Owners of private pools want the floor, the walls and the waterline cleaned without a cable in the water and without hiring anyone. They need a cordless robotic pool cleaner that they lower in, leave alone and lift out full of water with one hand. They then empty the dirt from above, without tools and without turning the machine over. It lives in chlorinated water and strong sun, and children will handle it.

It is a middle-priced product, so cost matters, but so does a long life in the pool. The maker is a plastics moulder with hand assembly. Its moulds can have at most four slides, and its fitters work with simple hand tools.

| Target or limit | Value |
|---|---|
| Production | 30,000 a year |
| Length × width × height | at most 410 × 450 × 280 mm |
| Mass, dry | at most 9 kg |
| Depth and protection | 3 m, IP68 |
| Water cleaned | 11.5 m³/h |
| Travel speed | about 10 m/min |
| Electrical rating | 21.6 V, 65 W |
| Running time at full power | 1.5 h |
| Existing charger to be used | 25.2 V, 1.78 A, two poles |
| Dirt held | at least 3 l, 1 kg wet |
| Finest dirt caught | 60 µm or smaller |
| Time to drain when lifted | at most 30 s |
| Safety at the water outlet | a 9 mm finger reaches no moving part |

The designer's answer:

**What the water does to the machine**

1. **Three load cases.** At 3 m the pressure is 1000 × 9.81 × 3 = 29 kPa. Lifted out, the machine weighs 8 kg plus about 12 l of water, so the handle carries 20 × 9.81 = 196 N. On a wall it must hold up its own weight under water, so that weight has to be small.

2. **Flood the body and seal one box.** A fully sealed body would keep out those 12 l and gain 118 N of lift. The 9 kg limit weighs only 88 N, so it would float. I flood everything except a box for motors, battery and electronics. Foam floats, most of them in front, trim the flooded machine to an estimated 4.5 N heavy.

**Gripping floor and wall**

3. **Tracks, not four wheels.** Wheels touch at four places, and driving all four takes more motors and seals or a second transmission. A track drives both axles from one motor. With axles 194 mm apart and lugs every 13.5 mm, about 14 lugs a side lie on the floor. The EPDM track has no cord and is stretched on, so there is no tensioner.

4. **One gearmotor a side also turns the brush.** A separate brush motor would need a further shaft seal. Instead each front wheel has an internal ring of 64 teeth, module 2. A 14-tooth pinion drives it, and a 16-tooth gear takes off the brush.
   - Speed: 96 × 14/64 = 21 rpm, which at the track's 74.9 mm pitch radius is 9.9 m/min.
   - Torque available: 1.15 × 64/14 × 0.9 = 4.7 N·m at each wheel.
   - Torque needed: I allow 0.3 N·m for a brush half, or 1.2 N·m at the wheel. Weight and drag of about 6 N add 3 N × 0.075 m = 0.2 N·m a side. The rest covers track flexing and dirt.
   - Teeth: the 8 N·m peak gives 8/0.064 = 125 N, and 125/(13 × 2 × 0.28) = 17 MPa, under a third of acetal's yield; fatigue is to be tested.
   - Each gear's neck runs in a plain bearing just behind its teeth, which takes most of the tooth force off the shaft behind it.

   The brush turns at 84 rpm, so its 104 mm fins move at 27 m/min. Going forward they sweep dirt back to the intake; in reverse they sweep it away.

**Moving water and keeping the dirt**

5. **An axial pump that blows upward.** A centrifugal pump needs a volute and throws its water sideways. A 52 mm axial impeller in a 54 mm duct sends 11.5 m³/h out at 1.4 m/s, and the reaction, 3.19 kg/s × 1.4 = 4.5 N, presses the tracks down. The motor gives 0.1 N·m at 2,800 rpm; the blades should take 0.08 and the seal 0.02, with none to spare. A ring and vanes above the blades leave gaps of 8.2 to 8.4 mm.

6. **Dirt goes in below and comes out above.** A bag underneath would mean turning over a dripping machine. Water enters a 26 × 160 mm throat at 0.77 m/s, lifts a silicone flap and rises into a basket under a rear lid. About 52,000 mm² of windows carry 180 µm mesh. A 50 µm pleated filter follows; its pleats unroll to about 0.11 m². Basket and filter lift straight out.

**Keeping one box dry**

7. **A PC-ABS tub with a screwed cover.** Its walls are 3.5 mm. The largest unribbed wall, 106 mm high, sees about 0.65 × 0.029 × 106²/3.5² = 17 MPa at 3 m, a third of PC-ABS's yield. A 3.9 mm gasket in a 3 mm groove is squeezed by 23%, under 18 screws. Three double-lip seals guard the shafts; the pump's maker must confirm its seal for 0.29 bar at 2,800 rpm.

8. **Six cells in series.** The charger fixes this: 25.2/6 = 4.2 V a cell. At 5 Ah the pack holds 21.6 × 5 = 108 Wh. With 4.6 Ah it would hold 99 Wh, enough for 1.5 h at 65 W only until 2% is lost. It lies between the gearmotors. The motors give 12 + 12 + 30 = 54 W at their shafts when all run at full load. With losses and electronics, 65 W is enough only because the tracks normally need less than their full torque.

**Lifting out a machine full of water**

9. **Handle in front, drains behind.** Hung by its front bar, the machine points its rear drains down. Suction holds their flaps shut in use. When lifted, the water lays each flap on its grille and leaves 4 mm of every slot free at both ends. Slots, ports and the 2.7 mm gap behind each flap in series pass like 640 mm², so 12 l with 0.3 m of head take about 2 × 0.012/(0.6 × 0.00064 × 2.4) = 26 s. Sixteen zigzag ribs tie the hollow bar's back to its front.

10. **Let the air out too.** Lid, deck, nose and fenders have vents at their high points, since trapped air would cancel the small sinking weight.

**Materials and tools**

- Shell, lid, trims and wheel covers: ASA, for the sun. Chassis, base plate and duct: ABS. Nose: tinted PC, so that the indicator shines through.
- Wheels, gears and wheel bushes: acetal, running in water.
- 30,000 a year pays for moulds. Walls are mostly 2.5 to 3.5 mm with 0.6° draft. The chassis needs four slides, the shell three.
- Flaps, mesh and floats are cut with steel-rule dies. Tracks, wiper and gasket are compression moulded.
- Bought: motors, battery, seals, neck bearings, sonar, indicator, button, charging socket, M8 connectors, relief valve, water sensor, pleated pack and screws.

**Building it and opening it again**

1. Fit pump motor, seal, impeller, duct, sockets and board to the cover; fit gearmotors, seals and battery to the box. Close the box and leak-test it.
2. Put drains, floats and neck bearings in the chassis, then the box, the base plate with its wiper, and the brush.
3. Join lid, shell and nose, and screw them to the chassis.
4. Through the open lid, connect four short leads (sonar, indicator, button, charging) to the box. No lead to a motor or sensor crosses a moving joint. Add the filters.
5. Fit gears, wheels, tracks, side plates and wheel covers from the sides. For a new track, the wheel covers are prised off and the side plate pulls off.

**Checked against the brief**

| Target | Verdict |
|---|---|
| 30,000 a year, at most four slides | met |
| Size | met: 365 × 400 × 246 mm |
| Mass | met as drawn: about 8 kg, which leaves 1 kg for the bar's core |
| 3 m, IP68 | to be tested on every box |
| 11.5 m³/h | to be tested, also with dirty filters |
| About 10 m/min | met: 9.9 at rated motor speed |
| 21.6 V, 65 W | voltage met; the power drawn is to be tested |
| 1.5 h | to be tested: 108/65 = 1.66 h on paper with a new pack, enough until about a tenth is lost; a pack aged further will miss it, which the buyer has yet to judge. Above 100 Wh, stricter shipping rules apply |
| Charger | met: 4.2 V a cell; its plug is to be tried |
| 3 l, 1 kg | volume met: about 3.5 l; the loaded basket is to be tested |
| 60 µm | medium met: 50 µm; leakage round the hard frame is to be tested |
| Drains in 30 s | to be tested; about 26 s expected, but clogged filters may call for larger drains |
| 9 mm finger | met: widest gap 8.4 mm |
| Walls and waterline | to be tested |
| One-handed lift | missed: the plastic bar alone can't be trusted with 20 kg |
| Emptied from above, no tools | met |
| Middle price | not costed; due before release |
| Chlorine and sun | to be tested: chlorine attacks acetal, so gears and wheels may need another plastic |
| Children | open: out of water the drives stop only once the pump's chamber has drained, so tracks and brush need a pinch test |

Weak spots, all still open:
- The jet alone presses with 4.5 N against 4.5 N of weight. Climbing therefore needs a friction coefficient of 1, or help from suction under the base. Dirt in the basket makes it harder. The intake should supply that suction: 0.00319 m³/s through the 9 mm gap at the base's front and sides, 0.64 m long, flows at 0.55 m/s and lowers the pressure by about 500 × 0.55² = 150 Pa. On 0.18 × 0.28 m that adds 7.6 N, so a clean machine needs a coefficient of about 4.5/(4.5 + 7.6) = 0.37; a full basket and dirty filters have to be tried on a wall, with more foam if it slips.
- An estimated 0.3 to 0.4 l of air may cling inside until the machine moves, which takes away most of its sinking weight. If it floats, the vents must grow.
- The carrying bar may sag about 6 mm under a full lift. If it breaks, 20 kg fall on someone's feet, so a stainless steel core fixed to the chassis at both ends must carry the load. Its section and fixings have to be worked out for a jerked lift; it displaces some ribs and needs more foam.
- The fine filter's support bars are only 3.5 × 2 mm. Clogged, at 5 kPa and without help from the pleats, they would see 0.005 × 61 × 169²/(12 × 2.33) = 310 MPa, far above ABS's 40. They must be deeper, and a clogged filter needs a test.
- Some fine silt runs out through the drains when the machine is lifted; unless the buyer allows it, they need a fine mesh.
- The latch spring is thin stainless wire and stands in chlorinated water, so it may pit; its 304 must become 316.

Open points, not yet in the model that follows:
- Release waits for the bar's core, the filter's deeper bars and the new spring.

design.py (build123d, millimetres) builds the pieces and their assembly, and ends with product, the parts list, where each made piece names the folder of its shop programs. Its other words: bodies: what moves as one, the first standing still; joins: how the copies of a body hold; joints: a tree, each at 0 in the pose drawn; after: joints that move first; holds_by: the pair that keeps a setting, or hand, or load; stops: copies that meet at the end of a range; couples: gears, screws, belts and cables; rolls: how it runs on the floor; springs: their two ends; cables: drawn only; order: each copy with the way it comes from, and how far; show: about six seconds of the product at work; comes_out: pulls right out; along: threaded on before the wire is fixed; limbs: a latch, tab or flap that bends as part of its piece; yearly: how many are made in a year; spec: the ratings, loads, sizes and flows of such a product; drives: what moves each axis; tools: tool points with their payload. Part 1 of 4:

FILE: design.py
"""Cordless tracked pool cleaner. x runs forward, y to its left, z up from the pool floor."""

import functools
import math
from itertools import accumulate

from build123d import *


DRAFT = 0.6  # degrees, on moulded walls, where a piece names no other
SLOPE = math.tan(math.radians(DRAFT))
WALL, ROOT_R = 2.5, 1.5  # and the radius in a wall's root
SIDES = (1, -1)  # left, right
PILOT = {2.9: 2.35, 3.5: 2.85, 4.2: 3.4, 4.8: 3.9}  # holes for thread-forming screws
PC_PILOT = {2.9: 2.6, 3.5: 3.15}  # wider in polycarbonate, which cracks round a tight screw
CLEAR = {2.9: 3.2, 3: 3.4, 3.5: 3.9, 4: 4.5, 4.2: 4.6, 4.8: 5.3}
BOSS = {2.9: 6, 3.5: 7, 4.2: 8.4, 4.8: 9}

# Tracks
AXLE_X, AXLE_Z = 97, 83
TRACK_Y, TRACK_W = 157.5, 37
BAND_IN, BAND_OUT, BAND_PITCH = 73, 76, 74.9  # radii round a wheel; the plain rubber band bends about the third, its pitch line
BOW_ANGLE, BOW_RADIUS = 35, 30  # the top run leaves each wheel early, on a wider arc
LUGS, LUG_H, LUG_ROOT, LUG_TIP = 64, 7, 6.4, 2.6
COG_H, COG_ROOT, COG_TIP = 2.8, 3.4, 2.2  # two inner teeth to a lug
GUIDE_H, GUIDE_W, GUIDE_ROOT, GUIDE_TIP = 9, 4, 5.2, 4.4  # the guide row runs between wheel and cover
TRACK_LENGTH = 2 * (math.pi * BAND_PITCH + 2 * AXLE_X + BOW_RADIUS * (math.radians(BOW_ANGLE) - math.sin(math.radians(BOW_ANGLE))))
COG_PITCH = TRACK_LENGTH / (2 * LUGS)
TOP_RUN = BOW_RADIUS * (1 - math.cos(math.radians(BOW_ANGLE)))
RAIL_TOP, RAIL_BOTTOM, RAIL_T, RAIL_RAMP = (50, 68), (42, 58), 3.6, 3  # slide rails: half their flat and half their length

# Wheels and their covers
WHEEL_Y, WHEEL_W, WHEEL_TEETH = 158.5, 31.5, 70
WHEEL_TIP, WHEEL_ROOT, WHEEL_RIM = 73, 69.9, 66.5
WEB_Z, WEB_T, WINDOW_IN, WINDOW_OUT = 19, 3, 30, 57.6
HUB_D, HUB_L, STUB_D, BUSH_D, BUSH_PLAY = 38.6, 28.2, 26, 32, 0.3
STUB_END, BUSH_FLANGE, RETAINER_D, STUB_VENT, GATE_POST = 187, 2.2, 40, (6.7, 3.2), 24
COVER_Y, COVER_D, COVER_FACE, COVER_H, COVER_T = 194.7, 146, 122, 5.2, 2.3
TAB_W, TAB_T, BARB, BARB_RAMP, SPOKE_RIB = 14, 2, 1.2, 25, 56

# Gears
MODULE, RING_TEETH, PINION_TEETH, BRUSH_TEETH = 2, 64, 14, 16
RING_TIP, BACKLASH = 62.6, 0.2
PINION_ANGLE, BRUSH_ANGLE = 180, -41  # the brush's fins reach 0.5 below the tracks, and bend on the floor
GEAR_Y, GEAR_W, GEAR_NECK, GEAR_BORE = 158.2, 13.3, 20, 14.6
NECK_BUSH, NECK_FLANGE = (23, 11.5), (30, 1.5)  # flanged plain bearing to ISO 3547: outside and length
NECK_PLAY = 0.15  # off the moulded neck where it is thickest, at the teeth
SOCKET_Y, SHAFT_END, GEAR_FLOOR, GEAR_GATE = 126.5, 140, 3, 6.15
PINION_X = AXLE_X - MODULE * (RING_TEETH - PINION_TEETH) / 2
BRUSH_X = AXLE_X + MODULE * (RING_TEETH - BRUSH_TEETH) / 2 * math.cos(math.radians(BRUSH_ANGLE))
BRUSH_Z = AXLE_Z + MODULE * (RING_TEETH - BRUSH_TEETH) / 2 * math.sin(math.radians(BRUSH_ANGLE))
COLLARS = [(x, GEAR_Y - gap - NECK_FLANGE[1], z) for x, gap, z in ((PINION_X, 1.5, AXLE_Z), (BRUSH_X, 0.8, BRUSH_Z))]  # their ends; gap: from bush to teeth

# Brush
BRUSH_R, FINS, FIN_ROOT, FIN_TIP, FLAPS = 52, 26, 2, 1.2, 4.5
SLIT = 2.2  # as narrow as the steel between two flaps can be
SLEEVE_IN, SLEEVE_OUT, BRUSH_IN, BRUSH_OUT = 29, 32, 3.2, 142.8
DRUM_L, DRUM_RECESS, DRUM_KEYS, HEX, JOURNAL = 69.6, 16.3, 4, 8, 6
DRUM_SPOKE, DRUM_HUB = 8, 15  # between the spokes 11 cm2 are open at each end, so that the rollers flood and drain
SHAFT_START, CLIP_GROOVE, TAPPED, DRILLED = 0.5, (5, 0.75), 10, 13
SUPPORT_T, SUPPORT_HUB, SUPPORT_SCREWS = 3.6, 9, (60, 71)

# Side plates
PLATE_Y, PLATE_T, PLATE_HALF, PLATE_H, PLATE_GAP = 195, 2.8, 69, 146, 77.6
ARCH_R, ARCH_Z, ARCH_HALF, ARCH_RIBS, ARCH_PITCH, ARCH_CORNER, ARCH_SUNK = 40, 13, 52, 7, 10.7, 4, 1.2
PLATE_POSTS, POST_D, POST_SLIT, POST_BARB, POST_SOCKET = (50, 122), 13, (8, 18), 0.7, 14
FLOAT, FRONT_FLOAT, FRONT_FLOAT_Z = (62, 21, 10), (128, 66, 10), 154  # they leave the flooded cleaner about 4.5 N heavy, and right it

# Hood (lid, deck and nose). A row: z, rear, front, half width, rear and front corner, rear and front bow, tilt of the wall
HOOD_FLANK = [(175, -170, 162, 175, 66, 82, 7, 10, 0), (220, -156.3, 158.5, 161, 56, 78, 7, 10, 34), (229.5, -146.5, 146, 152, 52, 74, 7, 10, 62)]
HOOD_CROWN = [HOOD_FLANK[-1], (233.4, -135, 121, 138, 49, 68, 7, 9, 79), (236, -119, 93, 118, 45, 60, 6, 8, 86), (237, -98, 62, 93, 40, 50, 5, 6, 90)]
PLATEAU = [(234, -108, 96, 108, 58, 52, 5, 7, 75), (243.5, -64, 73, 82, 36, 37, 5, 7, 75)]
LID_TOP, PLATEAU_RISE = 237.6, [(-22, 237.6), (4, 238.8), (34, 241.4), (64, 242.6)]  # all but flush on the lid, it climbs past the outlet
LID_SEAM, NOSE_SEAM, NOSE_BOW, SEAM = -31.2, 99, 1200, 0.6
RIM_Z, NOSE_Z = 203, 179
RIM_BEND, RIM_STEP = [(115, 193), (131, 189.2), (147, NOSE_Z)], 0.2  # the rim falls toward the nose
TRIM = [(-24, 211), (-19, 216), (60, 216), (56, 203.5), (52, 200.5), (-16, 204.7)]
TRIM_T, TRIM_SUNK = 1.8, 0.8
PUMP_X, OUTLET_D, RING_FOOT, RING_TOP, RING_SEAT, HEIGHT = 17, 54, 70, 63, 236.6, 246
RING_SCREWS, RING_PAD = 34, RING_SEAT - WALL - 2
SPRUE_POST = (31.8, 150)  # radius and angle of the post under the outlet ring that the shell is filled through
DISH_X, DISH_Y, DISH_Z, DISH_FLOOR, DISH_TOP = 50, 104, 226, 33, (56, 46)
BUTTON_D, SOCKET_D, CAP_THREAD, CAP_D, CAP_H = 19, 16, 22, 29, 14
CAP_PITCH, CAP_TAPPED, CAP_DEEP, POTTED = 1.5, 7.5, 10.5, 26
POD_X, POD_Z, POD_BACK, POD_R, POD_END, SONARS, SONAR_D = 164.5, 199, 150, 16.5, -64, (-64, -39), 18
POD_BEZEL = [(6.5, 153), (0.9, 159)]
SONAR_TAB, LAMP_X, LAMP_Y, LAMP_Z = (125, 215), 108, 41, 222
HINGE_X, HINGE_Z, HINGE_Y, PIN_D, PIN_L, LID_OPEN = -39, 231.4, 50, 3, 20, 116
SEAM_BOW, SEAM_FLAT, SEAM_LIP = 1.5, (96, 136), 1.2  # on top the deck stands back for the lid's edge to swing, and a lip of the lid fills the gap
HOOD_VENT, LID_VENT, DECK_VENT, NOSE_VENT = 40, 3, (5.6, 24), 4  # slots at their highest points let the air out of lid, deck and nose
FENDER_VENT = (-83, 20, 4)  # and out of the fenders
LID_GATE_X, GATE_ROOM = -70, 0.7
LID_RIBS, LID_CROSS_RIBS, LID_RIB_Z = (76, 92, 108, 124), (3, -2, -7), 228  # the cross ribs are placed from the hinge
PIN_HOLE = PIN_D - 0.02  # the coiled pin gives way, not the eye
LUG_T, FINGERS = 3.7, (0.3, 3.3, 7.3, 10.3)  # the lid's hinge fingers lie between two lugs of the shell
LUG_Y = [s * y for s in SIDES for y in (HINGE_Y - LUG_T / 2, HINGE_Y + FINGERS[0] + FINGERS[3] + LUG_T / 2)]
LATCH_HALF, LATCH_Z, LATCH_TRAVEL, LATCH_POST, SPRING_X = 36, 215, 3.5, (-141, 14), (-148, -126)
LATCH_FACE, SPRING_D, SPRING_WIRE = [(-162, RIM_Z + 0.5), (-158.6, LATCH_Z)], 6, 0.6
HOOD_SCREW_X, HOOD_SCREW_Y, HOOD_SLOT = 106, 145, 4.7  # the shell's holes are slots across the machine, since nose and shell shrink unequally
NOSE_SCREWS, NOSE_TOWER = [(143, 0), (138, 105), (138, -105)], 197

# Shell. Its crease runs from the middle of the rear apron along the fender's arch to the foot of the carrying bar.
# A row: x, y, z, how hollow the flare above it is, and how closely that hollow hugs the crease
CREASE = [(-166, 0, 116, 0.5, 9), (-165.5, 60, 116.5, 0.5, 9), (-164.5, 108, 120, 0.5, 8), (-161.5, 137, 131, 0.45, 6), (-155.5, 153, 151, 0.45, 4), (-149, 161, 166, 0.5, 3),
          (-141.5, 167, 174.5, 0.5, 3), (-131, 173, 181, 0.5, 3), (-117, 177.5, 184, 0.45, 3), (-95, 179.5, 185, 0.4, 3), (-65, 179.5, 185, 0.35, 3), (-25, 179.5, 185, 0.35, 3),
          (20, 179.5, 185, 0.3, 3), (60, 179.5, 185, 0.25, 3), (86, 179.5, 185, 0.2, 3), (106, 178.5, 184.5, 0.1, 3), (121, 175.5, 183, 0, 2), (132.5, 171.5, 180, -0.1, 2),
          (141.5, 167.5, 175, -0.2, 2), (148.5, 164, 166, -0.2, 2), (154.5, 160, 152, -0.2, 2), (162.5, 155.5, 130, -0.15, 2), (170.5, 150, 107, -0.1, 2), (174.5, 131, 95, -0.1, 2),
          (176.5, 100, 92, 0, 2), (177.5, 55, 92, 0, 2), (178, 0, 92, 0, 2)]
SKIRT_LEAN, SKIRT_FOOT, FLARE_STEPS = (0.08, 0.015), 70, (0, 0.06, 0.16, 0.3, 0.48, 0.7, 0.94, 1.2)
FENDER_Z, FENDER_Y, SHUT_OFF = 182, (156, 150), 0.06  # where steel shuts on steel, edges lean by 3.4 degrees
FENDER_REAR = [(-165, 110), (-152.4, 150), (-143, 167), (-135.6, 174), (-126.6, 178.3), (-114.6, 181), (-88, FENDER_Z)]
FENDER_FRONT = [(88, FENDER_Z), (108, 181.5), (121.5, 180), (132, 176.3), (139.8, 170.3), (145.2, 161.5), (151, 149), (159.5, 126), (165, 110)]
SPLIT_Z, CHEEK_Z, BAR_Z, BAR_TOP, BAR_BACK, MOUTH = 80, 101, 107, 130, 157, (96, 130)
BAR_RIBS, BAR_RIB, BAR_RIB_X, BAR_RIB_PITCH, BAR_RIB_ANGLE = 16, (18, 1.6), 166, 12, 35  # a zigzag in the hollow carrying bar ties its back to its front
WELL = (175, -153.5, 200, 140, 24.5, 20, 4, 1, 0)  # the opening in the shell's ledge
LEDGES, CABLE_Y = (-44.2, 101), 46  # behind and ahead of the deck they close the pump's chamber
LEAD_D, CLIP_X, CLIP_Z = 3, 14, 207
SHELL_SCREW_X, SHELL_SCREW_Y = (-104, -62), 149.3  # under the lid
SHELL_SCREWS = [(x, s * SHELL_SCREW_Y) for x in SHELL_SCREW_X for s in SIDES]
TONGUE_Y, APRON_RIB_Y, LAP_X, LAP = (-125, -75, 0, 75, 125), (-110, -45, 45, 110), -160, 7  # at the rear seam, chassis and apron lap each other by turns
LID_LUG_Y, LID_LUG_H = 41, 4
BUNG_Y, BUNG_Z, BUNG_D, BUNG_X, BUNG_SEAT = 123, 115, 11, 161.8, 2

# Chassis
FLOOR_Z, CHASSIS_T, FLANK_IN, FLANK_OUT, RIM_OUT, RIM_R = 15, 3, 142.5, 146.5, 156, 73
TUB_REAR = [(-168, SPLIT_Z), (-149, 28), (-135, FLOOR_Z)]
BRUSH_HOOD, GRIP_WALL, GRIP_TOP, UPPER_Y, UPPER_T = 54, 131, 176, 154.5, 3.2
COLUMN_H = RIM_Z - WALL - AXLE_Z - RIM_R  # the shell's screws go into columns that are cored down to the side members
BULKHEAD_X, BULKHEAD_T, BULKHEAD_Z = 95.5, 4.2, 80
UPPER_WALL = [(-153, 125), (-151.5, 150), (-146.3, 165), (-139, 180), (-128.3, RIM_Z - WALL), (LID_SEAM, RIM_Z - WALL), (RIM_BEND[0][0], RIM_BEND[0][1] - WALL), (126, 186), (134.4, 180), (141.3, 170), (150.2, 150), (156, 135), (156, 125)]
VENT_Y, VENT_Z, VENT = 82, 137, (64, 18)
DRAIN_Y, DRAIN, DRAIN_PEGS, DRAIN_SLOTS, DRAIN_PITCH = 68, (104, 31), (-44.6, -12.2, 12.2, 44.6), 11, 8.1
DRAIN_HOOK, DRAIN_HOOK_W = 51.6, 10
DRAIN_FLAP, DRAIN_PORT = (98, 15), (1.5, 6)  # a port's edges, from the pegs; the open flap leaves both ends of the grille's slots free
INTAKE_X, INTAKE = -100, (26, 160)
BASE_X, BASE_HALF, BASE_Z, BASE_SEAT, WIPER_HALF, WIPER_PEGS = (-128, 54), 139, 9, 12.8, 120, (-90, -30, 30, 90)
BASE_RIBS, BASE_VENTS = (-60, -25, 12), (-80, -42, -6, 32)
BASE_SCREWS = [(x, s * y) for x, y in ((-104, 115), (28, 124)) for s in SIDES]
FLOOR_BOSSES = [(x, y, 4.2, 12.5) for x, y in BASE_SCREWS] + [(x, 0, 3.5, 11.3) for x in SUPPORT_SCREWS]  # place, screw and height
BOX_FEET = [(x, y) for x in (-6, 44) for y in (100, -100)]
BOX_GATE = (BOX_FEET[2][0] - 3, BOX_FEET[2][1], FLOOR_Z + CHASSIS_T)

# Filters
BASKET_X, BASKET_HALF, BASKET_R, BASKET_Z, BASKET_TOP, BASKET_LID, BASKET_T = (-146, -63.8), 135.5, 20, 28, 186, 218, 2.2
BASKET_SLOPE, BASKET_LEAN, BASKET_FLANGE, UPSTAND, BASKET_VENT = 0.0175, 0.12, 3, 4, 6  # the lid stands on the flange, outside the upstand
BASKET_ROWS, BASKET_PANES, BASKET_END_PANES, PANE_W, END_PANE_W = ((56, 112), (118, 175)), (-73, 0, 73), (-10.5, 10.5), 68, 17
BAR_X, BAR_D, KNUCKLES, KNUCKLE_W, JAW, BASKET_OPEN = BASKET_X[1] + 3.7, 3.2, (-90, 0, 90), 14, (1.6, 2.4), 196
BAR_FLATS, KNUCKLE_MOUTH = 2.8, 2.95  # the knuckles slip over the bars only while the lid stands upright
CATCH_X, CATCH_T, CATCH_HALF, CATCH_Z, CATCH_END, CATCH_LUG, CATCH_OPEN = BASKET_X[0] - BASKET_FLANGE - 0.3, 1.8, 12, 168, 158, 6, 8
DRAIN_FLAP_HOLE, FLAP_HOLE, FLAP_X, STAKE, SOFT_CORNER = 2.8, 3.1, -113.5, (5.4, 1.2), 2
COLLAR_Z, FLAP_T, FLAP_PEGS, FLAP_BARS = 52, 1.5, (-70, -35, 0, 35, 70), (-48, -16, 16, 48)
FILTER_X, FILTER_HALF, FILTER_TOP, FILTER_BORDER, FILTER_TAB = (-55.5, -44.3), 135.5, 216, 12, 13  # x at the rim; it leans with its drafted seat
FILTER_KEY, FILTER_RAIL, FILTER_FLARE = 3, 112, (8, 18)

# Sealed motor box
BOX_X, BOX_HALF, BOX_Z, BOX_TOP, BOX_T, BOX_FLANGE = (-20.4, 76.4), 122, 27, 140, 3.5, 12.6
BOX_STEP_Y, BOX_STEP_Z = 55, 49  # its floor steps up under the gearmotors, so that little air is carried low
GASKET_W, GROOVE_W, GROOVE_D, GASKET_H = 2.8, 4.4, 3, 3.9
BOX_SCREWS = [(x, y) for x in (BOX_X[0] - 8.4, BOX_X[1] + 8.4) for y in (-105, -63, -21, 21, 63, 105)] + [(x, s * (BOX_HALF + 8.4)) for x in (-8, 28, 64) for s in SIDES]
MOTOR_Y, MOTOR_D, MOTOR_PCD, SEAL_D, SEAL_W, MOTOR_PILOT = 117.65, 48, 32, 16, 5, 2
DRIVE_SHAFT, PUMP_SHAFT, FLAT, TWIN_FLAT = 8, 6, 0.8, 1
PUMP_Z, PUMP_END, IMPELLER_D, BLADES = 172, 204, 52, 5
BLADE_RISE = 4  # 16.5 degrees at the tips: 0.08 N m at 2800 rpm and 11.5 m3/h, which leaves 0.02 for the seal
TOWER_D, SEAL_LEAD = MOTOR_D + 9, 1.2
DUCT_Z, DUCT_TOP, DUCT_FOOT, DUCT_EARS, CAGE_BARS, BLEED = 192, RING_SEAT - WALL - 0.5, 171, 36, 16, (6, 2.5)
GUARD_Z, GUARD_H, GUARD_GAP, GUARD_VANES = 212, 8, 8.2, 4
BATTERY, BATTERY_X = (66, 74, 45), 19.5  # two layers of three cells; it lifts out between the gearmotors
STRAP_X, STRAP_Y, STRAP_Z, STRAP_T = 12, 59, 77.5, 2
PORT_X, PORT_D, VALVE_Y, SOCKET_H, PLUG_FOOT, PLUG_TOP = -5.5, 12, 103, 13, 7.5, 39
PORTS = {"charge": 80, "lamp": 54, "sonar": -54, "button": -80}  # M8 sockets in the cover, by their y
SENSOR, SENSOR_Y, SENSOR_Z = (28, 20, 6), -98, 118
BOARD, BOARD_X, BOARD_Z, BOARD_T, BOARD_HOLES, BOARD_CORNER = (64, 150), 36, 123.6, 1.6, (26, 68), 3
GEARHEAD, GEARMOTOR_L, PUMP_L = (42, 46), 72, 42
# The board's keyed plugs: ways, and x, y in the machine
PLUGS = {"charge": (2, 10, 56), "lamp": (4, 10, 43.5), "left": (8, 10, 24), "pump": (8, 10, 0), "right": (8, 10, -24), "sonar": (4, 10, -43.5), "button": (2, 10, -56), "water": (4, 23, -64.5), "battery": (3, 61, 0)}
PLUG_H, VH_PITCH, VH_OFFSET = 10, 3.96, 0.55


def block(x0, x1, y0, y1, z0, z1):
    return Solid.make_box(abs(x1 - x0), abs(y1 - y0), abs(z1 - z0), Plane((min(x0, x1), min(y0, y1), min(z0, z1))))


def rod(at, way, d, length, end_d=None):
    """A cylinder or cone that starts at a point."""
    plane = Plane(origin=at, z_dir=way)
    return Solid.make_cone(d / 2, end_d / 2, length, plane) if end_d else Solid.make_cylinder(d / 2, length, plane)


def post(tip, way, d, length):
    """A boss or core pin, d across at its tip, that grows by the draft toward its root."""
    return rod(tip, way, d, length, d + 2 * length * SLOPE)


def pilot(at, way, screw, depth, sizes=PILOT):
    """The cored hole for a thread-forming screw."""
    return rod(at, way, sizes[screw], depth, sizes[screw] - 2 * depth * SLOPE)


def pad(u0, u1, v0, v1, r=0.0, w=0.0):
    """A rectangle at height w, with round corners if r is given."""
    wire = Wire.make_polygon([(u, v, w) for u, v in ((min(u0, u1), min(v0, v1)), (max(u0, u1), min(v0, v1)), (max(u0, u1), max(v0, v1)), (min(u0, u1), max(v0, v1)))])
    return Face(wire).fillet_2d(r, wire.vertices()) if r > 0 else Face(wire)


def rib(u0, u1, v0, v1, root, tip, r=0.0, slope=SLOPE):
    """A rib, pocket or tub along z: full size at its root, smaller by the draft at its tip."""
    (u0, u1), (v0, v1), less = sorted((u0, u1)), sorted((v0, v1)), abs(tip - root) * slope
    return Solid.make_loft([pad(u0, u1, v0, v1, r, root).outer_wire(), pad(u0 + less, u1 - less, v0 + less, v1 - less, r and r - less, tip).outer_wire()], True)


def eased(pocket, r, *floors):
    """A pocket whose level floors, at these heights, meet its walls in a radius."""
    return pocket.fillet(r, [edge for face in pocket.faces().filter_by(Plane.XY) if any(abs(face.center().Z - z) < 0.01 for z in floors) for edge in face.edges()])


def outline(points):
    """A closed wire; a point given as ("via", point) is the middle of an arc, ("curve", points) a spline."""
    edges, last, via = [], points[0], None
    for p in [*points[1:], points[0]]:
        if p[0] == "via":
            via = p[1]
        elif p[0] == "curve":
            edges.append(Edge.make_spline([Vector(q) for q in (last, *p[1])]))
            last = p[1][-1]
        elif p != last:
            edges.append(Edge.make_three_point_arc(last, via, p) if via else Edge.make_line(last, p))
            last, via = p, None
    return Wire(edges)


def across(points, y0, y1):
    """A side outline (x, z), drawn across the machine."""
    return Solid.extrude(Plane.XZ.offset(-y0) * Face(outline(points)), (0, y1 - y0, 0))


def along(points, x0, x1):
    """A front outline (y, z), drawn along the machine."""
    return Solid.extrude(Plane.YZ.offset(x0) * Face(outline(points)), (x1 - x0, 0, 0))


def both_sides(points):
    return [*points, *[(-y, z) for y, z in points[::-1] if y]]


def polar(r, angle, x=0.0, y=0.0):
    return (x + r * math.cos(math.radians(angle)), y + r * math.sin(math.radians(angle)))


def flank(side, x=0.0, y=0.0, z=0.0, angle=None):
    """A plane on one side of the machine that faces outward; its x points along the angle, seen from the right."""
    way = (-side, 0) if angle is None else polar(1, angle)
    return Plane(origin=(x, side * y, z), x_dir=(way[0], 0, way[1]), z_dir=(0, side, 0))


def plan(row, wall=0.0):
    """A level outline with straight flanks, bowed ends and round corners, set in by a wall."""
    z, rear, front, half, r_rear, r_front, bow_rear, bow_front, tilt = row
    inset, z, ends = wall * math.cos(math.radians(tilt)) * 1.04, z - wall * math.sin(math.radians(tilt)) * 1.04, []
    for way, x, r, bow in ((1, front, r_front, bow_front), (-1, rear, r_rear, bow_rear)):
        big = 7500 / bow
        turn = math.degrees(math.asin((half - r) / (big - r)))
        cx = way * x - big + (big - r) * math.cos(math.radians(turn))
        a, m, b = (polar(r - inset, t, cx, half - r) for t in (90, 45 + turn / 2, turn))
        at = lambda p, s=1: (way * p[0], way * s * p[1], z)
        ends += [at(a, -1), ("via", at(m, -1)), at(b, -1), ("via", at((way * x - inset, 0))), at(b), ("via", at(m)), at(a)]
    return outline(ends)


@functools.cache
def hood(wall=0.0):
    """The one skin of lid, deck and nose: leaning flanks, a bevel, a crown and a raised plateau."""
    rise = [(x, z - wall) for x, z in PLATEAU_RISE]
    edges = [Edge.make_spline(rise, [AHEAD, AHEAD]), *Wire.make_polygon([rise[-1], (120, rise[-1][1]), (120, 0), (-120, 0), (-120, rise[0][1]), rise[0]], False).edges()]
    plateau = Solid.make_loft([plan(row, wall) for row in PLATEAU], True) & Solid.extrude(Plane.XZ.offset(-130) * Face(Wire(edges)), (0, -260, 0))
    flanks = Solid.make_loft([plan(row, wall) for row in HOOD_FLANK], True)
    return flanks.fuse(Solid.make_loft([plan(row, wall) for row in HOOD_CROWN])).fuse(plateau)


@functools.cache
def on_rim(x, y):
    """The nearest point of the line where the shell's flare meets the hood's flank."""
    (low, high), at = HOOD_FLANK[:2], Vector(x, y)
    for _ in range(3):
        share = (rim_z(at.X) - low[0]) / (high[0] - low[0])
        at = plan([a + (b - a) * share for a, b in zip(low, high)], -RIM_STEP).closest_points(Vertex(x, y, rim_z(at.X)))[0]
    return at


def flare(crease, rim, hollow, hug, t):
    """A point of the shell's flare: t is 0 on the crease and 1 on the rim."""
    out = (1 - hollow) * (1 - t) + hollow * max(1 - t, 0) ** hug
    return Vector(rim.X + (crease.X - rim.X) * out, rim.Y + (crease.Y - rim.Y) * out, crease.Z + (rim.Z - crease.Z) * t)


@functools.cache
def hull(wall=0.0):
    """The skin of the shell: a skirt below the crease, which over the tracks is the fenders' lip, and a flare from there up into the hood's flank."""
    creases, rims = [Vector(row[:3]) for row in CREASE], [on_rim(*row[:2]) for row in CREASE]
    ahead = lambda ring, k: ring[k + 1] - ring[k - 1] if 0 < k < len(ring) - 1 else Vector(0, -1 if k else 1, 0)
    columns = []
    for k, (crease, rim, (*_, hollow, hug)) in enumerate(zip(creases, rims, CREASE)):
        down = Vector(SKIRT_LEAN[0] * crease.X / 170, SKIRT_LEAN[1] * crease.Y / 180, -1)
        rising = lambda t: flare(crease, rim, hollow, hug, t + 0.02) - flare(crease, rim, hollow, hug, t)
        lip, low, high = (up.cross(ahead(ring, k)).normalized() for up, ring in ((-down, creases), (rising(0), creases), (rising(1), rims)))
        crease, rim = crease - (lip + low) * (wall / (1 + lip.dot(low))), rim - high * wall
        above = [flare(crease, rim, hollow, hug, t) for t in FLARE_STEPS]
        columns.append([crease + down * (crease.Z - SKIRT_FOOT), *above, Vector(rim.X / 2, rim.Y / 2, DISH_Z - wall)])
    marks = [0, *accumulate((a - b).length + (c - e).length for a, b, c, e in zip(creases, creases[1:], rims, rims[1:]))]
    halves = [Edge.make_spline(list(ring), [(0, 1, 0), (0, -1, 0)], parameters=marks) for ring in zip(*columns)]
    foot, *rings, top = [Wire([half, half.mirror(Plane.XZ)]) for half in halves]
    skins = Shell.make_loft([foot, rings[0]], True), Shell.make_loft(rings), Shell.make_loft([rings[-1], top], True)
    return Solid(Shell([Face(foot), *(face for skin in skins for face in skin.faces()), Face(top)]))


def rim_z(x):
    (x1, z1), bend = RIM_BEND[0], Edge.make_three_point_arc(*RIM_BEND)
    if x > x1:
        return bend.arc_center.Y + math.sqrt(bend.radius**2 - (min(x, RIM_BEND[-1][0]) - bend.arc_center.X) ** 2)
    return RIM_Z + (z1 - RIM_Z) * max(x - LID_SEAM, 0) / (x1 - LID_SEAM)


def under_rim(lift=0.0):
    """All that lies below the seam between shell and hood."""
    a, m, b = [(x + min(lift, 0) * k, z + lift) for (x, z), k in zip(RIM_BEND, (0, 0.3, 0.7))]
    return across([(-260, RIM_Z + lift), (LID_SEAM, RIM_Z + lift), a, ("via", m), b, (260, b[1]), (260, 0), (-260, 0)], -260, 260)


def behind_lid_seam(gap):
    return across([(-260, 150), (LID_SEAM + gap, 150), (LID_SEAM + gap, 300), (-260, 300)], -200, 200)


def behind_nose_seam(gap):
    """The seam leans back by the draft of the deck's front wall."""
    foot = 2 * (NOSE_BOW + gap + 45 * SLOPE)
    return rod((NOSE_SEAM - NOSE_BOW, 0, 170), (0, 0, 1), foot, 90, foot - 180 * SLOPE).rotate(Axis((NOSE_SEAM - NOSE_BOW, 0, 0), (0, 0, 1)), 180)


def deck_zone(inset=0.0):
    """All that lies between the lid's seam and the nose's; inset: through the deck's end walls."""
    def level(z):
        x = LID_SEAM + SEAM / 2 + inset + (z - RIM_Z) * SLOPE
        half = [(x + SEAM_BOW, SEAM_FLAT[0]), (x, SEAM_FLAT[1]), (x, 200), (200, 200)]
        return Wire.make_polygon([(u, s * v, z) for s in SIDES for u, v in half[::s]])
    return Solid.make_loft([level(171), level(259)], True) & behind_nose_seam(-SEAM / 2 - inset)


@functools.cache
def shell_body(wall=0.0):
    """Skirt, fenders and deck in one, with a ledge each for lid and nose; with a wall, the room inside."""
    zone = deck_zone(wall)
    return (hull(wall) & under_rim(-wall).fuse(zone)).fuse(hood(wall) & zone)


def trim_plane(side):
    """The deck's flat flank, with x forward on the right side."""
    (z0, *_, y0), (z1, *_, y1) = HOOD_FLANK[0][:4], HOOD_FLANK[1][:4]
    return Plane(origin=(0, side * y1, z1), x_dir=(-side, 0, 0), z_dir=(0, side * (z1 - z0), y0 - y1))


def trim_face(side, grow=0.0):
    lean = trim_plane(side).y_dir.Z
    wire = Wire.make_polygon([(-side * x, (z - HOOD_FLANK[1][0]) / lean) for x, z in TRIM])
    wire = Face(wire).fillet_2d(1.5, wire.vertices()).outer_wire()
    return Face(wire.offset_2d(grow) if grow else wire)


def dish(side, grow=0.0):
    """The hollow in the deck round the power button or the charging socket."""
    foot = Wire.make_ellipse(DISH_FLOOR / 2 + grow * 0.7 + 0.5, DISH_FLOOR / 2 + grow * 0.7, Plane((DISH_X, side * DISH_Y, DISH_Z - grow)))
    return Solid.make_loft([foot, Wire.make_ellipse(DISH_TOP[0] / 2 + grow * 1.6, DISH_TOP[1] / 2 + grow * 1.3, Plane((DISH_X, side * DISH_Y, HEIGHT)))], True)


def pod_face(grow, x):
    """The sonar pod from the front: a bar with a round right end and a larger round end on the centre line."""
    r, big = POD_R - 2 + grow, POD_R + grow
    neck = -math.sqrt(big**2 - r**2)
    return Plane.YZ.offset(x) * Pos(0, POD_Z) * Face(outline([(neck, r), (POD_END, r), ("via", (POD_END - r, 0)), (POD_END, -r), (neck, -r), ("via", (big, 0))]))


def stadium(r, w):
    """The outline round both axles, at w along their direction."""
    return outline([(-AXLE_X, -r, w), (AXLE_X, -r, w), ("via", (AXLE_X + r, 0, w)), (AXLE_X, r, w), (-AXLE_X, r, w), ("via", (-AXLE_X - r, 0, w))])


def shell_openings(more=0.0):
    """What is open under the shell: wheel arches, the lugs' path, the notches round the chassis rims, the rear seam and the brush's mouth."""
    lift = lambda points: [(x, z + more) for x, z in points]
    rear, front = lift(FENDER_REAR), lift(FENDER_FRONT)
    arches = [across([(0, 0), (curve[0][0] * 1.1, 0), curve[0], ("curve", curve[1:]), (0, FENDER_Z + more)], -260, 260) for curve in (rear, front[::-1])]
    r = RIM_R + 0.6 + more
    notch = across([(-AXLE_X - r - 6, 0), polar(r, 176, -AXLE_X, AXLE_Z), ("via", polar(r, 135, -AXLE_X, AXLE_Z)), (-AXLE_X, AXLE_Z + r), (AXLE_X, AXLE_Z + r),
                    ("via", polar(r, 45, AXLE_X, AXLE_Z)), polar(r, 4, AXLE_X, AXLE_Z), (AXLE_X + r + 6, 0)], -260, 260)
    outside = lambda s, y, z: along([(s * (y - more - z * SHUT_OFF), 0), (s * 260, 0), (s * 260, 200), (s * (y - more + (200 - z) * SHUT_OFF), 200)], -260, 260)
    half, top, cheek = FLANK_IN - 2, BAR_Z + more, CHEEK_Z + more
    mouth = along([(-260, 0), (260, 0), (260, cheek), (half, cheek), ("via", (half - 5.5, top - 1.6)), (half - 12, top), (12 - half, top), ("via", (5.5 - half, top - 1.6)), (-half, cheek), (-260, cheek)], 100, 260)
    lugs = rod((AXLE_X, -260, AXLE_Z), (0, 1, 0), 2 * (BAND_OUT + LUG_H + 2 + more), 520)
    sides = [*((arch, y, 160) for arch, y in zip(arches, FENDER_Y)), (lugs, TRACK_Y - 1.5, 145), (notch, FLANK_IN + 0.6, 125)]
    return [*(cut & outside(s, y, z) for s in SIDES for cut, y, z in sides), mouth, block(-260, 260, -260, 260, 0, SPLIT_Z + 0.3 + more)]


def wells():
    """The openings in the shell's ledges, under lid and nose."""
    z, half = WELL[0], WELL[3]
    front = Face(Wire.make_polygon([(x, s * y, z) for s in SIDES for x, y in ((LEDGES[1], half), (126, half), (137, MOUTH[1] - 8))[::s]]))
    return [Solid.extrude(face, (0, 0, 35)) for face in (Face(plan(WELL)) & pad(-200, LEDGES[0], -150, 150, w=z), front)]


def grip_mouth(grow=0.0):
    """The U above the carrying bar."""
    low, high = MOUTH[0] + grow * 0.6, MOUTH[1] + grow * 1.15
    wire = Wire.make_polygon(both_sides([(low, BAR_TOP - grow), (high, NOSE_Z), (high + 1, 230)]))
    face = Face(wire).fillet_2d(14 + grow, [v for v in wire.vertices() if v.Y < BAR_TOP + 1])
    return Solid.extrude(Plane.YZ.offset(110) * face, (150, 0, 0))


def grip_lip(grow):
    """The shell's wall where it turns in round the U."""
    return grip_mouth(grow) & across([(BAR_BACK + 1.5, 120), (260, 120), (260, 210), (127, 210), (139, NOSE_Z), (152, 150)], -170, 170)


def ring_seat(more, floor):
    """The hollow in the deck that the outlet ring stands in."""
    half = RING_FOOT / 2 + more
    return rib(PUMP_X - half, PUMP_X + half, -half, half, HEIGHT, floor, 24 + more)


def tub_line(inward=0.0):
    """The chassis floor from the rear seam, over the brush, to the top of the grip wall; inward: through its thickness."""
    (a, b, c), r = TUB_REAR, BRUSH_HOOD + inward
    foot, wall = polar(r, 172, BRUSH_X, BRUSH_Z), GRIP_WALL - inward * 1.15
    top = (wall, BRUSH_Z + math.sqrt(r * r - (BRUSH_X - wall) ** 2))
    return [(a[0] + inward * 1.07, a[1]), (b[0] + inward * 0.85, b[1] + inward * 0.56), (c[0] + inward * 0.4, c[1] + inward), (foot[0] - 0.8, FLOOR_Z + inward),
            foot, ("via", polar(r, 135, BRUSH_X, BRUSH_Z)), top, (wall + (GRIP_TOP - top[1]) * SLOPE, GRIP_TOP)]


def flank_in(z):
    return FLANK_IN + (z - FLOOR_Z) * SLOPE


def drain_plane(side):
    """On the sloping rear wall, facing out."""
    (x0, z0), (x1, z1) = TUB_REAR[:2]
    return Plane(origin=(x1 + (x0 - x1) * 0.3, side * DRAIN_Y, z1 + (z0 - z1) * 0.3), x_dir=(0, -1, 0), z_dir=(z1 - z0, 0, x0 - x1))


def on_bulkhead(y, z):
    """On the bulkhead's front, facing forward."""
    return Plane(origin=(BULKHEAD_X + BULKHEAD_T - (z - BULKHEAD_Z) * SLOPE, y, z), x_dir=(0, 1, 0), z_dir=(1, 0, SLOPE))


def track_at(s, out=0.0):
    """The plane across the band at s along it from the middle of the bottom run: x along the band, y outward; out: from its pitch line."""
    s %= TRACK_LENGTH
    way, s = (1, s) if s <= TRACK_LENGTH / 2 else (-1, TRACK_LENGTH - s)
    wrap, bow = math.radians(180 - BOW_ANGLE) * BAND_PITCH, math.radians(BOW_ANGLE) * (BAND_PITCH + BOW_RADIUS)
    centre = polar(-BOW_RADIUS, 90 - BOW_ANGLE, AXLE_X)
    if s <= AXLE_X:
        angle, (x, y) = -90, (s, -BAND_PITCH - out)
    elif s <= AXLE_X + wrap:
        angle = math.degrees((s - AXLE_X) / BAND_PITCH) - 90
        x, y = polar(BAND_PITCH + out, angle, AXLE_X)
    elif s <= AXLE_X + wrap + bow:
        angle = 90 - BOW_ANGLE + math.degrees((s - AXLE_X - wrap) / (BAND_PITCH + BOW_RADIUS))
        x, y = polar(BAND_PITCH + BOW_RADIUS + out, angle, *centre)
    else:
        angle, (x, y) = 90, (TRACK_LENGTH / 2 - s, BAND_PITCH + TOP_RUN + out)
    return Location((way * x, y, 0), way * (angle - 90))


def band(r):
    centre = polar(-BOW_RADIUS, 90 - BOW_ANGLE, AXLE_X)
    half = [(AXLE_X, -r), (AXLE_X + r, 0), polar(r, 90 - BOW_ANGLE, AXLE_X), polar(r + BOW_RADIUS, 90 - BOW_ANGLE / 2, *centre), (centre[0], r + TOP_RUN)]
    points = [*half, *[(-x, y) for x, y in half[::-1]]]
    return outline([("via", p) if k % 5 in (1, 3) else p for k, p in enumerate(points)])


def involute(teeth, tip, root, thick, less, z):
    """Teeth of 20 degrees, thick at the pitch circle, made smaller all round by less."""
    pitch = MODULE * teeth / 2
    base, edges = pitch * math.cos(math.radians(20)), []
    roll = lambda r: math.acos(min(base / r, 1))
    half = lambda r: math.degrees(thick / (2 * pitch) + math.tan(roll(pitch)) - roll(pitch) - math.tan(roll(r)) + roll(r) - less / (r * math.cos(roll(r))))
    radii = [root - less + (tip - root) * k / 4 for k in range(5)]
    for k in range(teeth):
        mid = k * 360 / teeth
        up, down = ([Vector(*polar(r, mid + way * half(r)), z) for r in radii] for way in (-1, 1))
        edges += [Edge.make_spline(up), Edge.make_line(up[-1], down[-1]), Edge.make_spline(down[::-1]), Edge.make_line(down[0], (*polar(radii[0], mid + 360 / teeth - half(radii[0])), z))]
    return Wire(edges)


def gear_body(teeth, tip, root, thick, width):
    return Solid.make_loft([involute(teeth, tip, root, thick, less, z) for less, z in ((0, 0), (width * SLOPE, width))], True)


def hexagon(flats, z=0.0):
    return Face(Wire.make_polygon([(*polar(flats / math.sqrt(3), 60 * k), z) for k in range(6)]))


def flatted(d, z):
    """The section of a shaft end with a flat, or of the socket that takes it."""
    r, x = d / 2, d / 2 - FLAT
    return Pos(0, 0, z) * Face(outline([(x, math.sqrt(r * r - x * x)), ("via", (-r, 0)), (x, -math.sqrt(r * r - x * x))]))


def twin_flats(d, z):
    """The same with two flats."""
    r, x = d / 2, d / 2 - TWIN_FLAT
    y = math.sqrt(r * r - x * x)
    return Pos(0, 0, z) * Face(outline([(x, y), ("via", (0, r)), (-x, y), (-x, -y), ("via", (0, -r)), (x, -y)]))


def socket(section, size, mouth, floor):
    """A drafted socket for a shaft end, with 0.04 of play at its floor."""
    return Solid.make_loft([section(size + 0.04 + 2 * abs(floor - z) * SLOPE, z).outer_wire() for z in (mouth, floor)], True)


def seal_seat(at):
    """The bore for a motor's pilot and its lip seal, from the motor's face, with a lead-in of 20 degrees."""
    depth = MOTOR_PILOT + SEAL_W
    return at * revolved([(0, -1), (SEAL_D / 2, -1), (SEAL_D / 2, depth), polar(2, 70, SEAL_D / 2, depth), (0, polar(2, 70, 0, depth)[1])])


def revolved(points):
    return Solid.revolve(Plane.XZ * Face(outline(points)), 360, Axis.Z)


def box_tub(inward=0.0, top=BOX_TOP):
    """The motor box without its flange; inward: through its wall."""
    more = (top - BOX_TOP) * SLOPE - inward
    steps = [rib(-100, 150, s * (BOX_STEP_Y - inward), s * 200, BOX_Z - 1, BOX_STEP_Z + inward) for s in SIDES]
    return rib(BOX_X[0] - more, BOX_X[1] + more, -BOX_HALF - more, BOX_HALF + more, top, BOX_Z + inward, 8 + more).cut(*steps)


def box_rim(out, z):
    return pad(BOX_X[0] - out, BOX_X[1] + out, -BOX_HALF - out, BOX_HALF + out, 8 + out, z)


def basket_rim(out, root, tip, slope):
    """The basket's outline at its flange, grown by out."""
    return rib(BASKET_X[0] - out, BASKET_X[1] + out, -BASKET_HALF - out, BASKET_HALF + out, root, tip, BASKET_R + out, slope)


def basket_tub(inward=0.0, top=BASKET_TOP):
    return basket_rim((top - BASKET_TOP) * BASKET_SLOPE - inward, top, BASKET_Z + inward, BASKET_SLOPE)


def basket_wall(angle):
    """The inside of the basket's wall that faces this way, half-way up its windows, facing in."""
    z = (BASKET_ROWS[0][0] + BASKET_ROWS[1][1]) / 2
    reach = (BASKET_HALF if angle % 180 else (BASKET_X[1] - BASKET_X[0]) / 2) - BASKET_T - (BASKET_TOP - z) * BASKET_SLOPE
    return Plane(origin=(*polar(reach, angle, sum(BASKET_X) / 2), z), x_dir=(*polar(1, angle - 90), 0), z_dir=(*polar(-1, angle), BASKET_SLOPE))


def blade_section(r, low=None):
    """An impeller blade at radius r; with low, all that lies under its middle line."""
    half, rise, z = 0.5 * r + 0.5, BLADE_RISE, PUMP_END - PUMP_Z - 5.5
    thick = 0.9 * math.hypot(half, rise) / half
    points = [(-half, z - rise - thick), (half, z + rise - thick), (half, z + rise + thick), (-half, z - rise + thick)] if low is None else [(-half - (z - rise - low) * SHUT_OFF, low), (half + (z + rise - low) * SHUT_OFF, low), (half, z + rise), (-half, z - rise)]
    return Wire.make_polygon([(r, -y, h) for y, h in points])


def under_blades():
    under = Solid.make_loft([blade_section(r, PUMP_END - PUMP_Z - 16) for r in (7.5, IMPELLER_D / 2 + 1)], True)
    return [under.rotate(Axis.Z, k * 360 / BLADES) for k in range(BLADES)]


def basket_windows(angle):
    """The panes of one wall of the basket; the one behind the catch is lower."""
    panes, wide = (BASKET_END_PANES, END_PANE_W) if angle % 180 else (BASKET_PANES, PANE_W)
    faces = [pad(u - wide / 2, u + wide / 2, low, min(high, CATCH_END - 4) if (angle, u) == (180, 0) else high, 2) for u in panes for low, high in BASKET_ROWS]
    plane = Plane(origin=(basket_wall(angle).origin.X, basket_wall(angle).origin.Y, 0), x_dir=(*polar(1, angle + 90), 0), z_dir=(*polar(1, angle), 0))
    return [plane.offset(-2) * Solid.extrude(face, (0, 0, 8)) for face in faces]


def collar(inward=0.0, low=BASKET_Z):
    """The chimney in the basket's floor that stands over the intake."""
    more = 3 + BASKET_T - inward
    return rib(INTAKE_X - INTAKE[0] / 2 - more, INTAKE_X + INTAKE[0] / 2 + more, -INTAKE[1] / 2 - more, INTAKE[1] / 2 + more, low, COLLAR_Z - inward, 6 + more)


def throat(more, z):
    return pad(INTAKE_X - INTAKE[0] / 2 - more, INTAKE_X + INTAKE[0] / 2 + more, -INTAKE[1] / 2 - more, INTAKE[1] / 2 + more, 6 + more, z)


def basket_cap(inward=0.0):
    """The basket's lid with its two finger troughs and the notches for the latch and its hook."""
    mid, floor = sum(BASKET_X) / 2, BASKET_LID - 11.5 - inward
    cap = basket_rim(BASKET_T + 0.3 - inward, BASKET_TOP, BASKET_LID - inward, BASKET_LEAN)
    hollows = [rib(mid + s * (7 - inward), mid + s * (30 + inward), -47 - inward, 47 + inward, BASKET_LID + 1, floor, 7 + inward, 0.14) for s in SIDES]
    hollows.append(rib(-170, mid - 14, -38 - inward, 38 + inward, BASKET_LID + 1, floor, 0, 0.14))
    return cap.cut(*hollows, rib(-170, BASKET_X[0] + 6 + inward, -20 - inward, 20 + inward, floor + 1, BASKET_TOP + UPSTAND + BASKET_T + 0.1 - inward, 0, 0.14))


def knuckle_eyes(way):
    """The eyes of the basket lid's knuckles, each with a narrower mouth in front: open above (1) at their ends, and below (-1) in their middles."""
    r, half, at = BAR_D / 2 + 0.1, KNUCKLE_MOUTH / 2, lambda x, z: (BAR_X + x, BASKET_TOP + way * z)
    eye = [at(-r, 0), ("via", at(0, -r)), at(math.sqrt(r * r - half * half), -half), at(6, -half), at(6, 6), at(-r - 0.06, 6)]
    spans = [(s * KNUCKLE_W / 7, s * (KNUCKLE_W / 2 + BASKET_T + 0.6)) for s in SIDES] if way > 0 else [(-KNUCKLE_W / 7, KNUCKLE_W / 7)]
    return [across(eye, y + a, y + b) for y in KNUCKLES for a, b in spans]


def filter_seat(z):
    """The x of the face that suction presses the fine filter against."""
    return FILTER_X[1] - (RIM_Z - z) * SLOPE


def filter_rails(side):
    """Seat and rear rail of the fine filter, a flare that leads it in, and a key that its flange passes only the right way round."""
    low, (run, rise) = FLOOR_Z + 2, FILTER_FLARE
    seat, wall = filter_seat(low) + 0.05, side * (FLANK_IN + 2.5)
    rear = seat - (FILTER_X[1] - FILTER_X[0]) - 0.35
    top = rear - (FILTER_RAIL - low) * SLOPE
    slope = across([(top, 0), (rear + 1, 0), (rear + 1, FILTER_RAIL - 1), (top, FILTER_RAIL), (top - run, FILTER_RAIL + rise), (top - 20, FILTER_RAIL + rise), (top - 20, 0)], -200, 200)
    flare = rib(top - run - 2.4, rear, side * (FILTER_HALF - 4.2), side * (FILTER_HALF - 0.2), low, FILTER_RAIL + rise) & slope
    key = rib(rear - 3.4, seat - 2.6, side * (FILTER_HALF + 0.3), side * (FILTER_HALF + 3.9), low, low + 16)
    return [cross_wall(seat, 5.2, side * (FILTER_HALF - 9.5), side * 200, low), rib(rear - 3.4, rear, side * (FILTER_HALF - 3), wall, low, FILTER_RAIL), flare, key]


def slide_rail(z, sizes, root, tip):
    """A rail inside one run of the track, from the axles' line; its ends are ramps that the cogs ride up."""
    (flat, half), way = sizes, math.copysign(1, z)
    def section(w):
        less = (w - root) * SLOPE
        end = [(flat, z - way * less), (half - less, z - way * (RAIL_RAMP + less)), (half - less, z - way * (RAIL_RAMP + 2 - less)), (flat - 4, z - way * (RAIL_T - less))]
        return Wire.make_polygon([(x, y, w) for x, y in (*end, *[(-x, y) for x, y in end[::-1]])])
    return Solid.make_loft([section(root), section(tip)], True)


def foot_pilot(x, y, slack):
    """A socket with a lead-in for a foot of the motor box; slack makes a slot of it."""
    floor, r = FLOOR_Z + CHASSIS_T, BOSS[4.2] / 2 + 0.1
    ring = lambda more, root, tip, slope: rib(x - r - more, x + r + more, y - r - slack - more, y + r + slack + more, root, tip, r + more - 0.2, slope)
    return ring(2.4, floor - 1, floor + 5, SLOPE).cut(ring(5 * SLOPE, floor + 5, floor, SLOPE), ring(1, floor + 5, floor + 3, 0.6))

def drain_windows(side):
    """Through the chassis behind a grille: six ports that the flap covers, and a slot for each hook."""
    ports = [pad(a, b, v * DRAIN_PORT[0], v * DRAIN_PORT[1]) for a, b in ((-44, -16), (-13, 13), (16, 44)) for v in SIDES]
    slots = [pad(s * (DRAIN_HOOK - 2.1), s * (DRAIN_HOOK + 0.15), -DRAIN_HOOK_W / 2 - 0.15, DRAIN_HOOK_W / 2 + 1.25) for s in SIDES]
    return [Solid.extrude(drain_plane(side) * face, (4, 0, 0)) for face in ports + slots]


def vent(side):
    return Plane.YZ.offset(GRIP_WALL - 5) * Pos(side * VENT_Y, VENT_Z) * Solid.extrude(pad(-VENT[0] / 2, VENT[0] / 2, -VENT[1] / 2, VENT[1] / 2, 6), (0, 0, 7))


def flank_holes(side):
    """Through a side member: the seats of the gears' bushes, and the sockets of the side plate's posts."""
    d, mouth = NECK_BUSH[0] - 0.05, FLANK_OUT + POST_SOCKET
    holes = [flank(side, x, y, z) * revolved([(0, FLANK_IN - 1 - y), (d / 2, FLANK_IN - 1 - y), (d / 2, -0.6), (d / 2 + 0.6, 0), (0, 0)]) for x, y, z in COLLARS]
    for z in PLATE_POSTS:
        r, start = POST_D / 2 + 0.1, flank_in(z) - mouth
        holes.append(flank(side, 0, mouth, z) * revolved([(0, start - 1), (r - SLOPE, start - 1), (r - (start + 0.8) * SLOPE, -0.8), (r + 0.8, 0), (0, 0)]))
    return holes


def shelf(side):
    """A flange of the chassis's upper wall that reaches the shell's inside, and closes the pump's chamber over the track."""
    section = lambda x: Wire.make_polygon([(x, side * y, rim_z(x) - WALL - down) for y, down in ((UPPER_Y - 1, 0), (175, 0), (175, WALL - 0.4), (UPPER_Y - 1, WALL))])
    ends = flank(side, (LID_SEAM + BULKHEAD_X) / 2, UPPER_Y - 1, RIM_Z) * rib((1 + LID_SEAM - BULKHEAD_X) / 2, (BULKHEAD_X - LID_SEAM - 1) / 2, -30, 30, 0, 30)
    return Solid.make_loft([section(LID_SEAM), section(BULKHEAD_X)], True) & ends & hull(WALL + 0.25)


def tub_room(inward):
    """The chassis's inside, down to a line through its floor."""
    line, more = tub_line(inward), (CHASSIS_T - inward) * 0.5
    return across([(-260, SPLIT_Z), *line, (line[-1][0], 300), (-260, 300)], -260, 260) & along(both_sides([(flank_in(0) + more, 0), (flank_in(AXLE_Z + RIM_R) + more, AXLE_Z + RIM_R), (260, AXLE_Z + RIM_R + 0.1), (260, 300)]), -260, 260)


def eased_at_flanks(room):
    """A room of the chassis with a radius where its floor meets the side members."""
    on_flank = lambda at: FLANK_IN - 1 < abs(at.Y) < FLANK_OUT and TUB_REAR[0][0] - 1 < at.X < GRIP_WALL + 2 and FLOOR_Z - 1 < at.Z
    on_seam = lambda edge: abs((edge @ 0.5).Z - SPLIT_Z) < 0.01
    return room.fillet(ROOT_R, [edge for edge in room.edges() if all(on_flank(edge @ t) for t in (0, 1)) and not on_seam(edge)])


def seam_tongues():
    """Tongues on the chassis's rear wall, which suction draws the apron against; their ramps lead it on."""
    x, top = TUB_REAR[0][0], SPLIT_Z + LAP + 3
    ramp = across([TUB_REAR[0], (LAP_X - 2, top), (0, top), (0, 0), (x, 0)], -200, 200) & tub_room(CHASSIS_T / 2)
    apron = block(x - 5, LAP_X, -FLANK_IN, FLANK_IN, SPLIT_Z, top) - hull(WALL + 0.25)
    return [(rib(x, LAP_X, y - 1.2, y + 1.2, SPLIT_Z - 15, top) & ramp) - apron for y in TONGUE_Y]


def apron_ribs():
    """Ribs inside the apron; their feet reach down inside the chassis's rear wall, and hold it when the cleaner is lifted full of water."""
    root, foot = RIM_Z - WALL, SPLIT_Z - LAP
    more = (root - foot) * SLOPE
    return [rib(-175, LAP_X + more, y - 0.6 - more, y + 0.6 + more, root, foot) for y in APRON_RIB_Y]


def cross_wall(x, thick, y0, y1, root):
    """A wall across the chassis that reaches from side member and upper wall to the shell's ledge, which lies on it."""
    step = AXLE_Z + RIM_R - CHASSIS_T / 2
    between = along(both_sides([(FLANK_OUT - 1, 0), (FLANK_OUT - 1, step), (UPPER_Y - 1, step), (UPPER_Y - 1, 260)]), -200, 200)
    return rib(x, x + thick, y0, y1, root, RIM_Z) & between & under_rim(-WALL)


def basket_guides():
    """Ribs that the basket stands on; their slopes lead its chimney on to the intake."""
    low = FLOOR_Z + 2
    ribs = [rib(-160, BASKET_X[1] + 1.2, s * 100, s * 102.2, low, BASKET_Z + 7) & tub_room(CHASSIS_T / 2) for s in SIDES]
    ribs += [rib(INTAKE_X - 1.5, INTAKE_X + 1.5, s * (BASKET_HALF - 6), s * (FLANK_IN + 2.5), low, BASKET_Z + 28) for s in SIDES]
    more = 0.5 - (BASKET_TOP - BASKET_Z) * BASKET_SLOPE + 30 * 0.4
    funnel = rib(BASKET_X[0] - more, BASKET_X[1] + more, -BASKET_HALF - more, BASKET_HALF + more, BASKET_Z + 30, BASKET_Z, 0, 0.4)
    return [part - funnel for part in ribs]


def base_vents():
    """Notches in the base plate's side walls, through which each of its bays floods."""
    return [rib(x - 10, x + 10, -200, 200, FLOOR_Z, BASE_Z + WALL, 0, SHUT_OFF) for x in BASE_VENTS]


def chassis_bay():
    """What is open under the chassis and ahead of it, between its side members."""
    side = across([(-200, SPLIT_Z), *tub_line(), (200, GRIP_TOP), (200, 0), (-200, 0)], -160, 160)
    return side & along(both_sides([(FLANK_IN + 1.5, 0), (FLANK_IN + 1.5 - GRIP_TOP * SLOPE, GRIP_TOP)]), -200, 200)


def motor_bores(side):
    """Through an end wall of the motor box: the seal's seat and the gearmotor's screws."""
    wall = flank(side, PINION_X, MOTOR_Y, AXLE_Z)
    return [seal_seat(wall), *(wall * rod((x, y, -1), UP, CLEAR[4], 6) for x, y in MOTOR_SCREWS)]


def trim_bed(side, long=4, more=0.0):
    """The shallow pocket that a trim lies in."""
    return Solid.extrude(trim_plane(side).offset(-TRIM_SUNK - more) * trim_face(side, 0.3 + 2 * more), (0, side * long, 0))


def lid_notches(more=0.0):
    """The lid's corners, which swing past the shell, and its opening for the latch."""
    corners = across([(LID_SEAM - 4.5 - more, RIM_Z), (LID_SEAM + 1, RIM_Z), (LID_SEAM, RIM_Z + 4.5 + more)], -200, 200)
    return [corners, rib(-200, -150, -LATCH_HALF - 1.3 - more, LATCH_HALF + 1.3 + more, RIM_Z - 1, LATCH_Z + 0.3 + more, 0, SHUT_OFF)]


def latch_window():
    """Over the latch's hook, down to its catch."""
    edge, catch = WELL[1] + 0.3, RIM_Z - WALL - 0.2
    level = lambda z, lean: pad(edge - 2.4 - lean, edge + (z - catch) * SLOPE, -10.2 - lean, 10.2 + lean, w=z).outer_wire()
    return Solid.make_loft([level(z, (z - catch) * SHUT_OFF) for z in (catch, LATCH_Z)], True)


def hinge_lug():
    """The side outline of a lug on the shell's ledge, from the eye's top; it dips under the path of the lid's edge and stops it
    just as the lid's top meets the deck, so that the pin is spared."""
    at, foot = lambda x, z: (HINGE_X + x, HINGE_Z + z), RIM_Z - 1 - HINGE_Z
    return [at(2.1, 2.1), ("via", at(-2.1, 2.1)), at(-3, 0), at(-4.4, -2.5), at(-4.8, foot), at(11, foot), at(11, -6), ("via", at(6.2, -9.4)), at(-0.6, -10.4), at(-0.6, -8.7), at(2.9, -1)]


def lug_slab(y):
    """The drafted thickness of a hinge lug."""
    half = LUG_T / 2 + (HINGE_Z - RIM_Z + 2) * SLOPE
    return rib(HINGE_X - 10, HINGE_X + 30, y - half, y + half, RIM_Z - 2, HINGE_Z + 7.5)


def deck_vent():
    """Ahead of the outlet ring, where the pump's chamber is highest."""
    x, (wide, long) = PUMP_X + RING_FOOT / 2 - 1.2, DECK_VENT
    return rib(x, x + wide, -long / 2, long / 2, HEIGHT, RING_PAD, 0, SHUT_OFF)


def hinge_slot(ahead, long=6):
    """A slot round the hinge pin that opens forward or downward."""
    r, turn = PIN_D / 2 + 0.15, 0 if ahead else -90
    at = lambda length, angle: polar(length, angle + turn, HINGE_X, HINGE_Z)
    far = lambda s: polar(long, turn, *at(r, s * 90))
    return [far(-1), far(1), at(r, 90), ("via", at(r, 180)), at(r, -90)]


UP, DOWN, AHEAD, ASTERN = (0, 0, 1), (0, 0, -1), (1, 0, 0), (-1, 0, 0)
RING_BOSSES = [polar(RING_SCREWS, 45 + 90 * k) for k in range(4)]
MOTOR_SCREWS = [polar(MOTOR_PCD / 2, 45 + 90 * k) for k in range(4)]
BOARD_SCREWS = [(a * BOARD_HOLES[0], b * BOARD_HOLES[1]) for a in SIDES for b in SIDES]
